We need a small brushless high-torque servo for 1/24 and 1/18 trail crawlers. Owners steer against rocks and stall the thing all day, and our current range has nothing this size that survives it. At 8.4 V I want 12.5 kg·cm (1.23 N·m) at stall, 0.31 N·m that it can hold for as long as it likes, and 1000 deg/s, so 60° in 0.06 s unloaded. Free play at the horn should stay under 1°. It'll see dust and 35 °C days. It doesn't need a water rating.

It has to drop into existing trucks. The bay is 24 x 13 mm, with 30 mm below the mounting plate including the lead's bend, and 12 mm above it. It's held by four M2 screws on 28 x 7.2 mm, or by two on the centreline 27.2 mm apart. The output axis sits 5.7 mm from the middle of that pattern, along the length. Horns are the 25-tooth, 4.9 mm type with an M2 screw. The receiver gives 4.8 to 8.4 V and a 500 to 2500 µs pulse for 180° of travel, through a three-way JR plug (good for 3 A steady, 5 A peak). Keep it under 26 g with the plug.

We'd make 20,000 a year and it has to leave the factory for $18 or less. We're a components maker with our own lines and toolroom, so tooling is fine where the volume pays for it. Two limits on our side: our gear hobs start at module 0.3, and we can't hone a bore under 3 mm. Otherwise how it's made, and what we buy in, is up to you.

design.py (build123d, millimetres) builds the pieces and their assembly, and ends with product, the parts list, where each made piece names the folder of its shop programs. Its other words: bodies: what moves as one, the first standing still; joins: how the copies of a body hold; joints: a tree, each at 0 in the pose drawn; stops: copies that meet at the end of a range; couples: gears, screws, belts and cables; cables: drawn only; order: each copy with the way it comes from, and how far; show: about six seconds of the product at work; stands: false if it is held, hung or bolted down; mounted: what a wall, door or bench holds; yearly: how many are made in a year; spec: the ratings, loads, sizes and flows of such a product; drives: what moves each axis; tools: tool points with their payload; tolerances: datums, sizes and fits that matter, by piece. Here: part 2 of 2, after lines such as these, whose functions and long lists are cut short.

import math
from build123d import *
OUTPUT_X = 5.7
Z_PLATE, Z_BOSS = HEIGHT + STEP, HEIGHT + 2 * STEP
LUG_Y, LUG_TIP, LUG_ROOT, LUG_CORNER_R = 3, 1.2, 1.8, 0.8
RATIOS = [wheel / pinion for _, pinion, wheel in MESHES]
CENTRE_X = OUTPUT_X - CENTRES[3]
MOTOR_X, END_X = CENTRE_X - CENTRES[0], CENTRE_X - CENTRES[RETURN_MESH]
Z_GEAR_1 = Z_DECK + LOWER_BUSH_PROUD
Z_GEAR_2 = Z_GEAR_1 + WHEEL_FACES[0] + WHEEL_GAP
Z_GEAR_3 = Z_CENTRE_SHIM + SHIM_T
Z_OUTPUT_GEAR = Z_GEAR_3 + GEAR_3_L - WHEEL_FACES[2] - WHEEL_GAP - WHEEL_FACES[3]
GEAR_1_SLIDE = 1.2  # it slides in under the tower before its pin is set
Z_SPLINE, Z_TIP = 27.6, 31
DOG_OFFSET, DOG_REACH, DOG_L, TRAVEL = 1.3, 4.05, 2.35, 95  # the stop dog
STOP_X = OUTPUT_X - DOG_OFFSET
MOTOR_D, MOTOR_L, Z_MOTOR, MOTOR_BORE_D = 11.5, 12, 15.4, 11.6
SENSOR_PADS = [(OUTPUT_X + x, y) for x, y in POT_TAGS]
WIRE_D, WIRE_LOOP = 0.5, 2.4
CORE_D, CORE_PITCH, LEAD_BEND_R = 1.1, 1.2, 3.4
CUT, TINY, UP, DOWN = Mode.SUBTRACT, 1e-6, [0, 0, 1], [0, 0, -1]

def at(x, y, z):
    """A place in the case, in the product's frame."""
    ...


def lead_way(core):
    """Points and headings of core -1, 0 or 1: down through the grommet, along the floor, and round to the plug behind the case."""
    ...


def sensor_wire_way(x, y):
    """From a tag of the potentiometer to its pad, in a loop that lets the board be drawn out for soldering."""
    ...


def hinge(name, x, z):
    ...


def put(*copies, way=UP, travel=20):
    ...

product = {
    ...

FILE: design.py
    # The lower bearing's inner ring is a push fit on its journal and turns with it; the cover lifts off with its bushes.
    "bodies": {
        "case": ["Middle case-1"],
        "output": ["Output gear-1", "Lower bearing inner ring-1", "Output shim-1", "Potentiometer shaft-1"],
        "third gear": ["Third gear-1"],
        "second gear": ["Second gear-1"],
        "first gear": ["First gear-1"],
        "rotor": ["Motor rotor-1", "Motor pinion-1"],
    },
    "joins": [
        ["Pin bush-1", "Middle case-1", "press"],
        ["Pin bush-2", "Gear cover-1", "press"],
        ["End bush-1", "Middle case-1", "press"],
        ["End bush-2", "Gear cover-1", "press"],
        ["Lower bearing outer ring-1", "Middle case-1", "press"],
        ["Output bush-1", "Gear cover-1", "press"],
        ["Motor pinion-1", "Motor rotor-1", "glue"],  # keyed by the flat and bonded: a hardened bore that is not honed holds no press fit
        ["Control board-1", "Motor stator-1", "solder"],
        ["Insulator-1", "Bottom cup-1", "glue"],
    ],
    "joints": [
        {**hinge("output", OUTPUT_X, Z_OUTPUT_GEAR), "range": [-TRAVEL, TRAVEL]},
        hinge("third gear", CENTRE_X, Z_GEAR_3),
        hinge("second gear", END_X, Z_GEAR_2),
        hinge("first gear", CENTRE_X, Z_GEAR_1),
        hinge("rotor", MOTOR_X, Z_MOTOR),
    ],
    "stops": [{"joint": "output", "at": end, "between": ["Output gear-1", "Middle case-1"]} for end in (-TRAVEL, TRAVEL)],
    "couples": [
        {"follows": "third gear", "drive": "output", "ratio": -RATIOS[3], "between": ["Third gear-1", "Output gear-1"]},
        {"follows": "second gear", "drive": "third gear", "ratio": -RATIOS[2], "between": ["Second gear-1", "Third gear-1"]},
        {"follows": "first gear", "drive": "second gear", "ratio": -RATIOS[1], "between": ["First gear-1", "Second gear-1"]},
        {"follows": "rotor", "drive": "first gear", "ratio": -RATIOS[0], "between": ["Motor pinion-1", "First gear-1"]},
    ],
    # 230:1 at 75%, greased: 1.23 N m takes 4.3 A, or 4.5 A with the output bush's friction, of the 5 A that the motor can draw at 8.4 V, and at 6 V it stalls at 1 N m.
    # At 6, 7.4 and 8.4 V it turns 60 deg in 0.069, 0.056 and 0.049 s.
    # The lasting torque is a quarter of the peak: 1 W in the winding when it is held, 1.3 W when it is swung to and fro
    "drives": [{"joint": "output", "by": ["Motor stator-1", "Motor rotor-1"], "rated": 0.31, "peak": 1.23, "speed": 1000, "brake": False}],
    "tools": [{"on": "Output gear-1", "at": at(OUTPUT_X, 0, Z_TIP), "payload_kg": 12.5}],  # at stall, on a horn 10 from the axis; no horn is drawn
    # VBAT: 4.8 to 8.4 V from the receiver, 5 A at stall, through the plug and the lead's middle core to J1; ground and pulse lie beside it.
    # +3V3: from the regulator U2, 20 mA, for the controller U1, the Hall sensors and the potentiometer.
    # Motor: the half bridges Q1 to Q6 (5 A) feed its three pins, soldered in M1; its Hall sensors reach U1 by five pins, soldered in J2.
    # The low sides Q4 to Q6 take the pulse-width modulation; the high sides only commutate, a whole step before their low side comes on.
    # Overload: all motor current returns through the shunt R11 to an analogue input of U1, and U1 has its own thermometer beside the motor.
    # Potentiometer: three wires to the pads RV1, with the wiper on an analogue input of U1.
    # There is no brake or stop button. U1 holds the current to what gives 1.23 N m, as set at the end test, and to 1.2 A after 1 s of stall, less as it warms;
    # it cuts the drive at 80 deg C. Its firmware is not written here
    "cables": [
        *[{"d": CORE_D, "finish": "black rubber", "through": [["case", *point] for point in lead_way(core)]} for core in (-1, 0, 1)],
        *[{"d": WIRE_D, "finish": colour, "through": [["case", *point] for point in sensor_wire_way(*pad)]}
          for colour, pad in zip(("red plastic", "yellow plastic", "black plastic"), SENSOR_PADS)],
    ],
    # Grease: synthetic, NLGI 2 with PTFE, 60 mg in all, in the gears' bores and the output bush, and on pins, shims, teeth and stop lugs
    "order": [
        {"put": ["Middle case-1"]},
        put("Pin bush-1", "End bush-1"),
        put("Lower bearing outer ring-1", "Lower bearing inner ring-1", way=DOWN),
        {"group": "motor", "steps": [{"put": ["Motor stator-1", "Motor rotor-1"]}, put("Motor pinion-1", travel=5)]},
        put("@motor", way=DOWN),  # with heat-conducting paste between can and bore
        put("Short screw-1", "Short screw-2"),
        {"put": ["First gear-1"], "path": [[GEAR_1_SLIDE, 0, 0], [0, 0, 15]]},  # each gear goes in with its bore and teeth greased
        put("Centre pin-1", "End pin-1"),  # greased, a slip fit in their bushes
        put("End shim-1"),
        put("Second gear-1"),
        put("Centre shim-1", "Output shim-1"),
        put("Output gear-1"),  # turned half round, its dog would land on the first wheel and keep the cover open
        put("Third gear-1"),
        {"group": "cover", "steps": [{"put": ["Gear cover-1"]}, put("Pin bush-2", "End bush-2", way=DOWN),
                                     put("Output bush-1", way=DOWN)]},
        put("@cover"),
        put("Potentiometer body-1", "Potentiometer shaft-1", way=DOWN),
        put("Short screw-3", "Short screw-4", way=DOWN),
        put("Board spacer-1", way=DOWN, travel=6),
        put("Control board-1", way=DOWN, travel=6),  # with its wires on, and held square to the case in a nest while the motor's pins are soldered
        {"group": "cup", "steps": [{"put": ["Bottom cup-1"]}, put("Insulator-1"), put("Grommet-1")]},
        put("@cup", way=DOWN),
        put(*(f"Case screw-{k}" for k in range(1, 5)), way=DOWN, travel=25),
        put("Plug-1"),  # it comes crimped on its lead, whose bare end went in through cup and grommet before it was soldered to the board
    ],
    "show": [
        {"move": {"output": 45}, "seconds": 1},
        {"move": {"output": -45}, "seconds": 1.2},
        {"move": {"output": 90}, "seconds": 1.3},
        {"move": {"output": -90}, "seconds": 1.5},
        {"move": {"output": 0}, "seconds": 1},
    ],
    "stands": False,
    "mounted": ["Gear cover-1"],
    "spec": {"grams": 21.8, "volts": 8.4, "mates": [["Output gear-1", "M2"]],
             "loads": [{"joint": "output", "newton_metres": 1.23},
                       {"on": "Output gear-1", "newtons": 123, "way": [0, 1, 0], "at": at(OUTPUT_X, 0, (Z_BOSS + Z_TIP) / 2)},  # the horn's push
                       {"on": "Middle case-1", "newtons": 355, "way": [-1, 0, 0],  # a stall against the stop
                        "at": at(STOP_X, (LUG_Y + DOG_REACH) / 2, Z_OUTPUT_GEAR - DOG_L / 2)}],
             "work": [{"drive": "rotor", "by": "motor", "out": "output", "travel": 2 * TRAVEL, "newtons": 1230, "rated": 8.3}]},
}
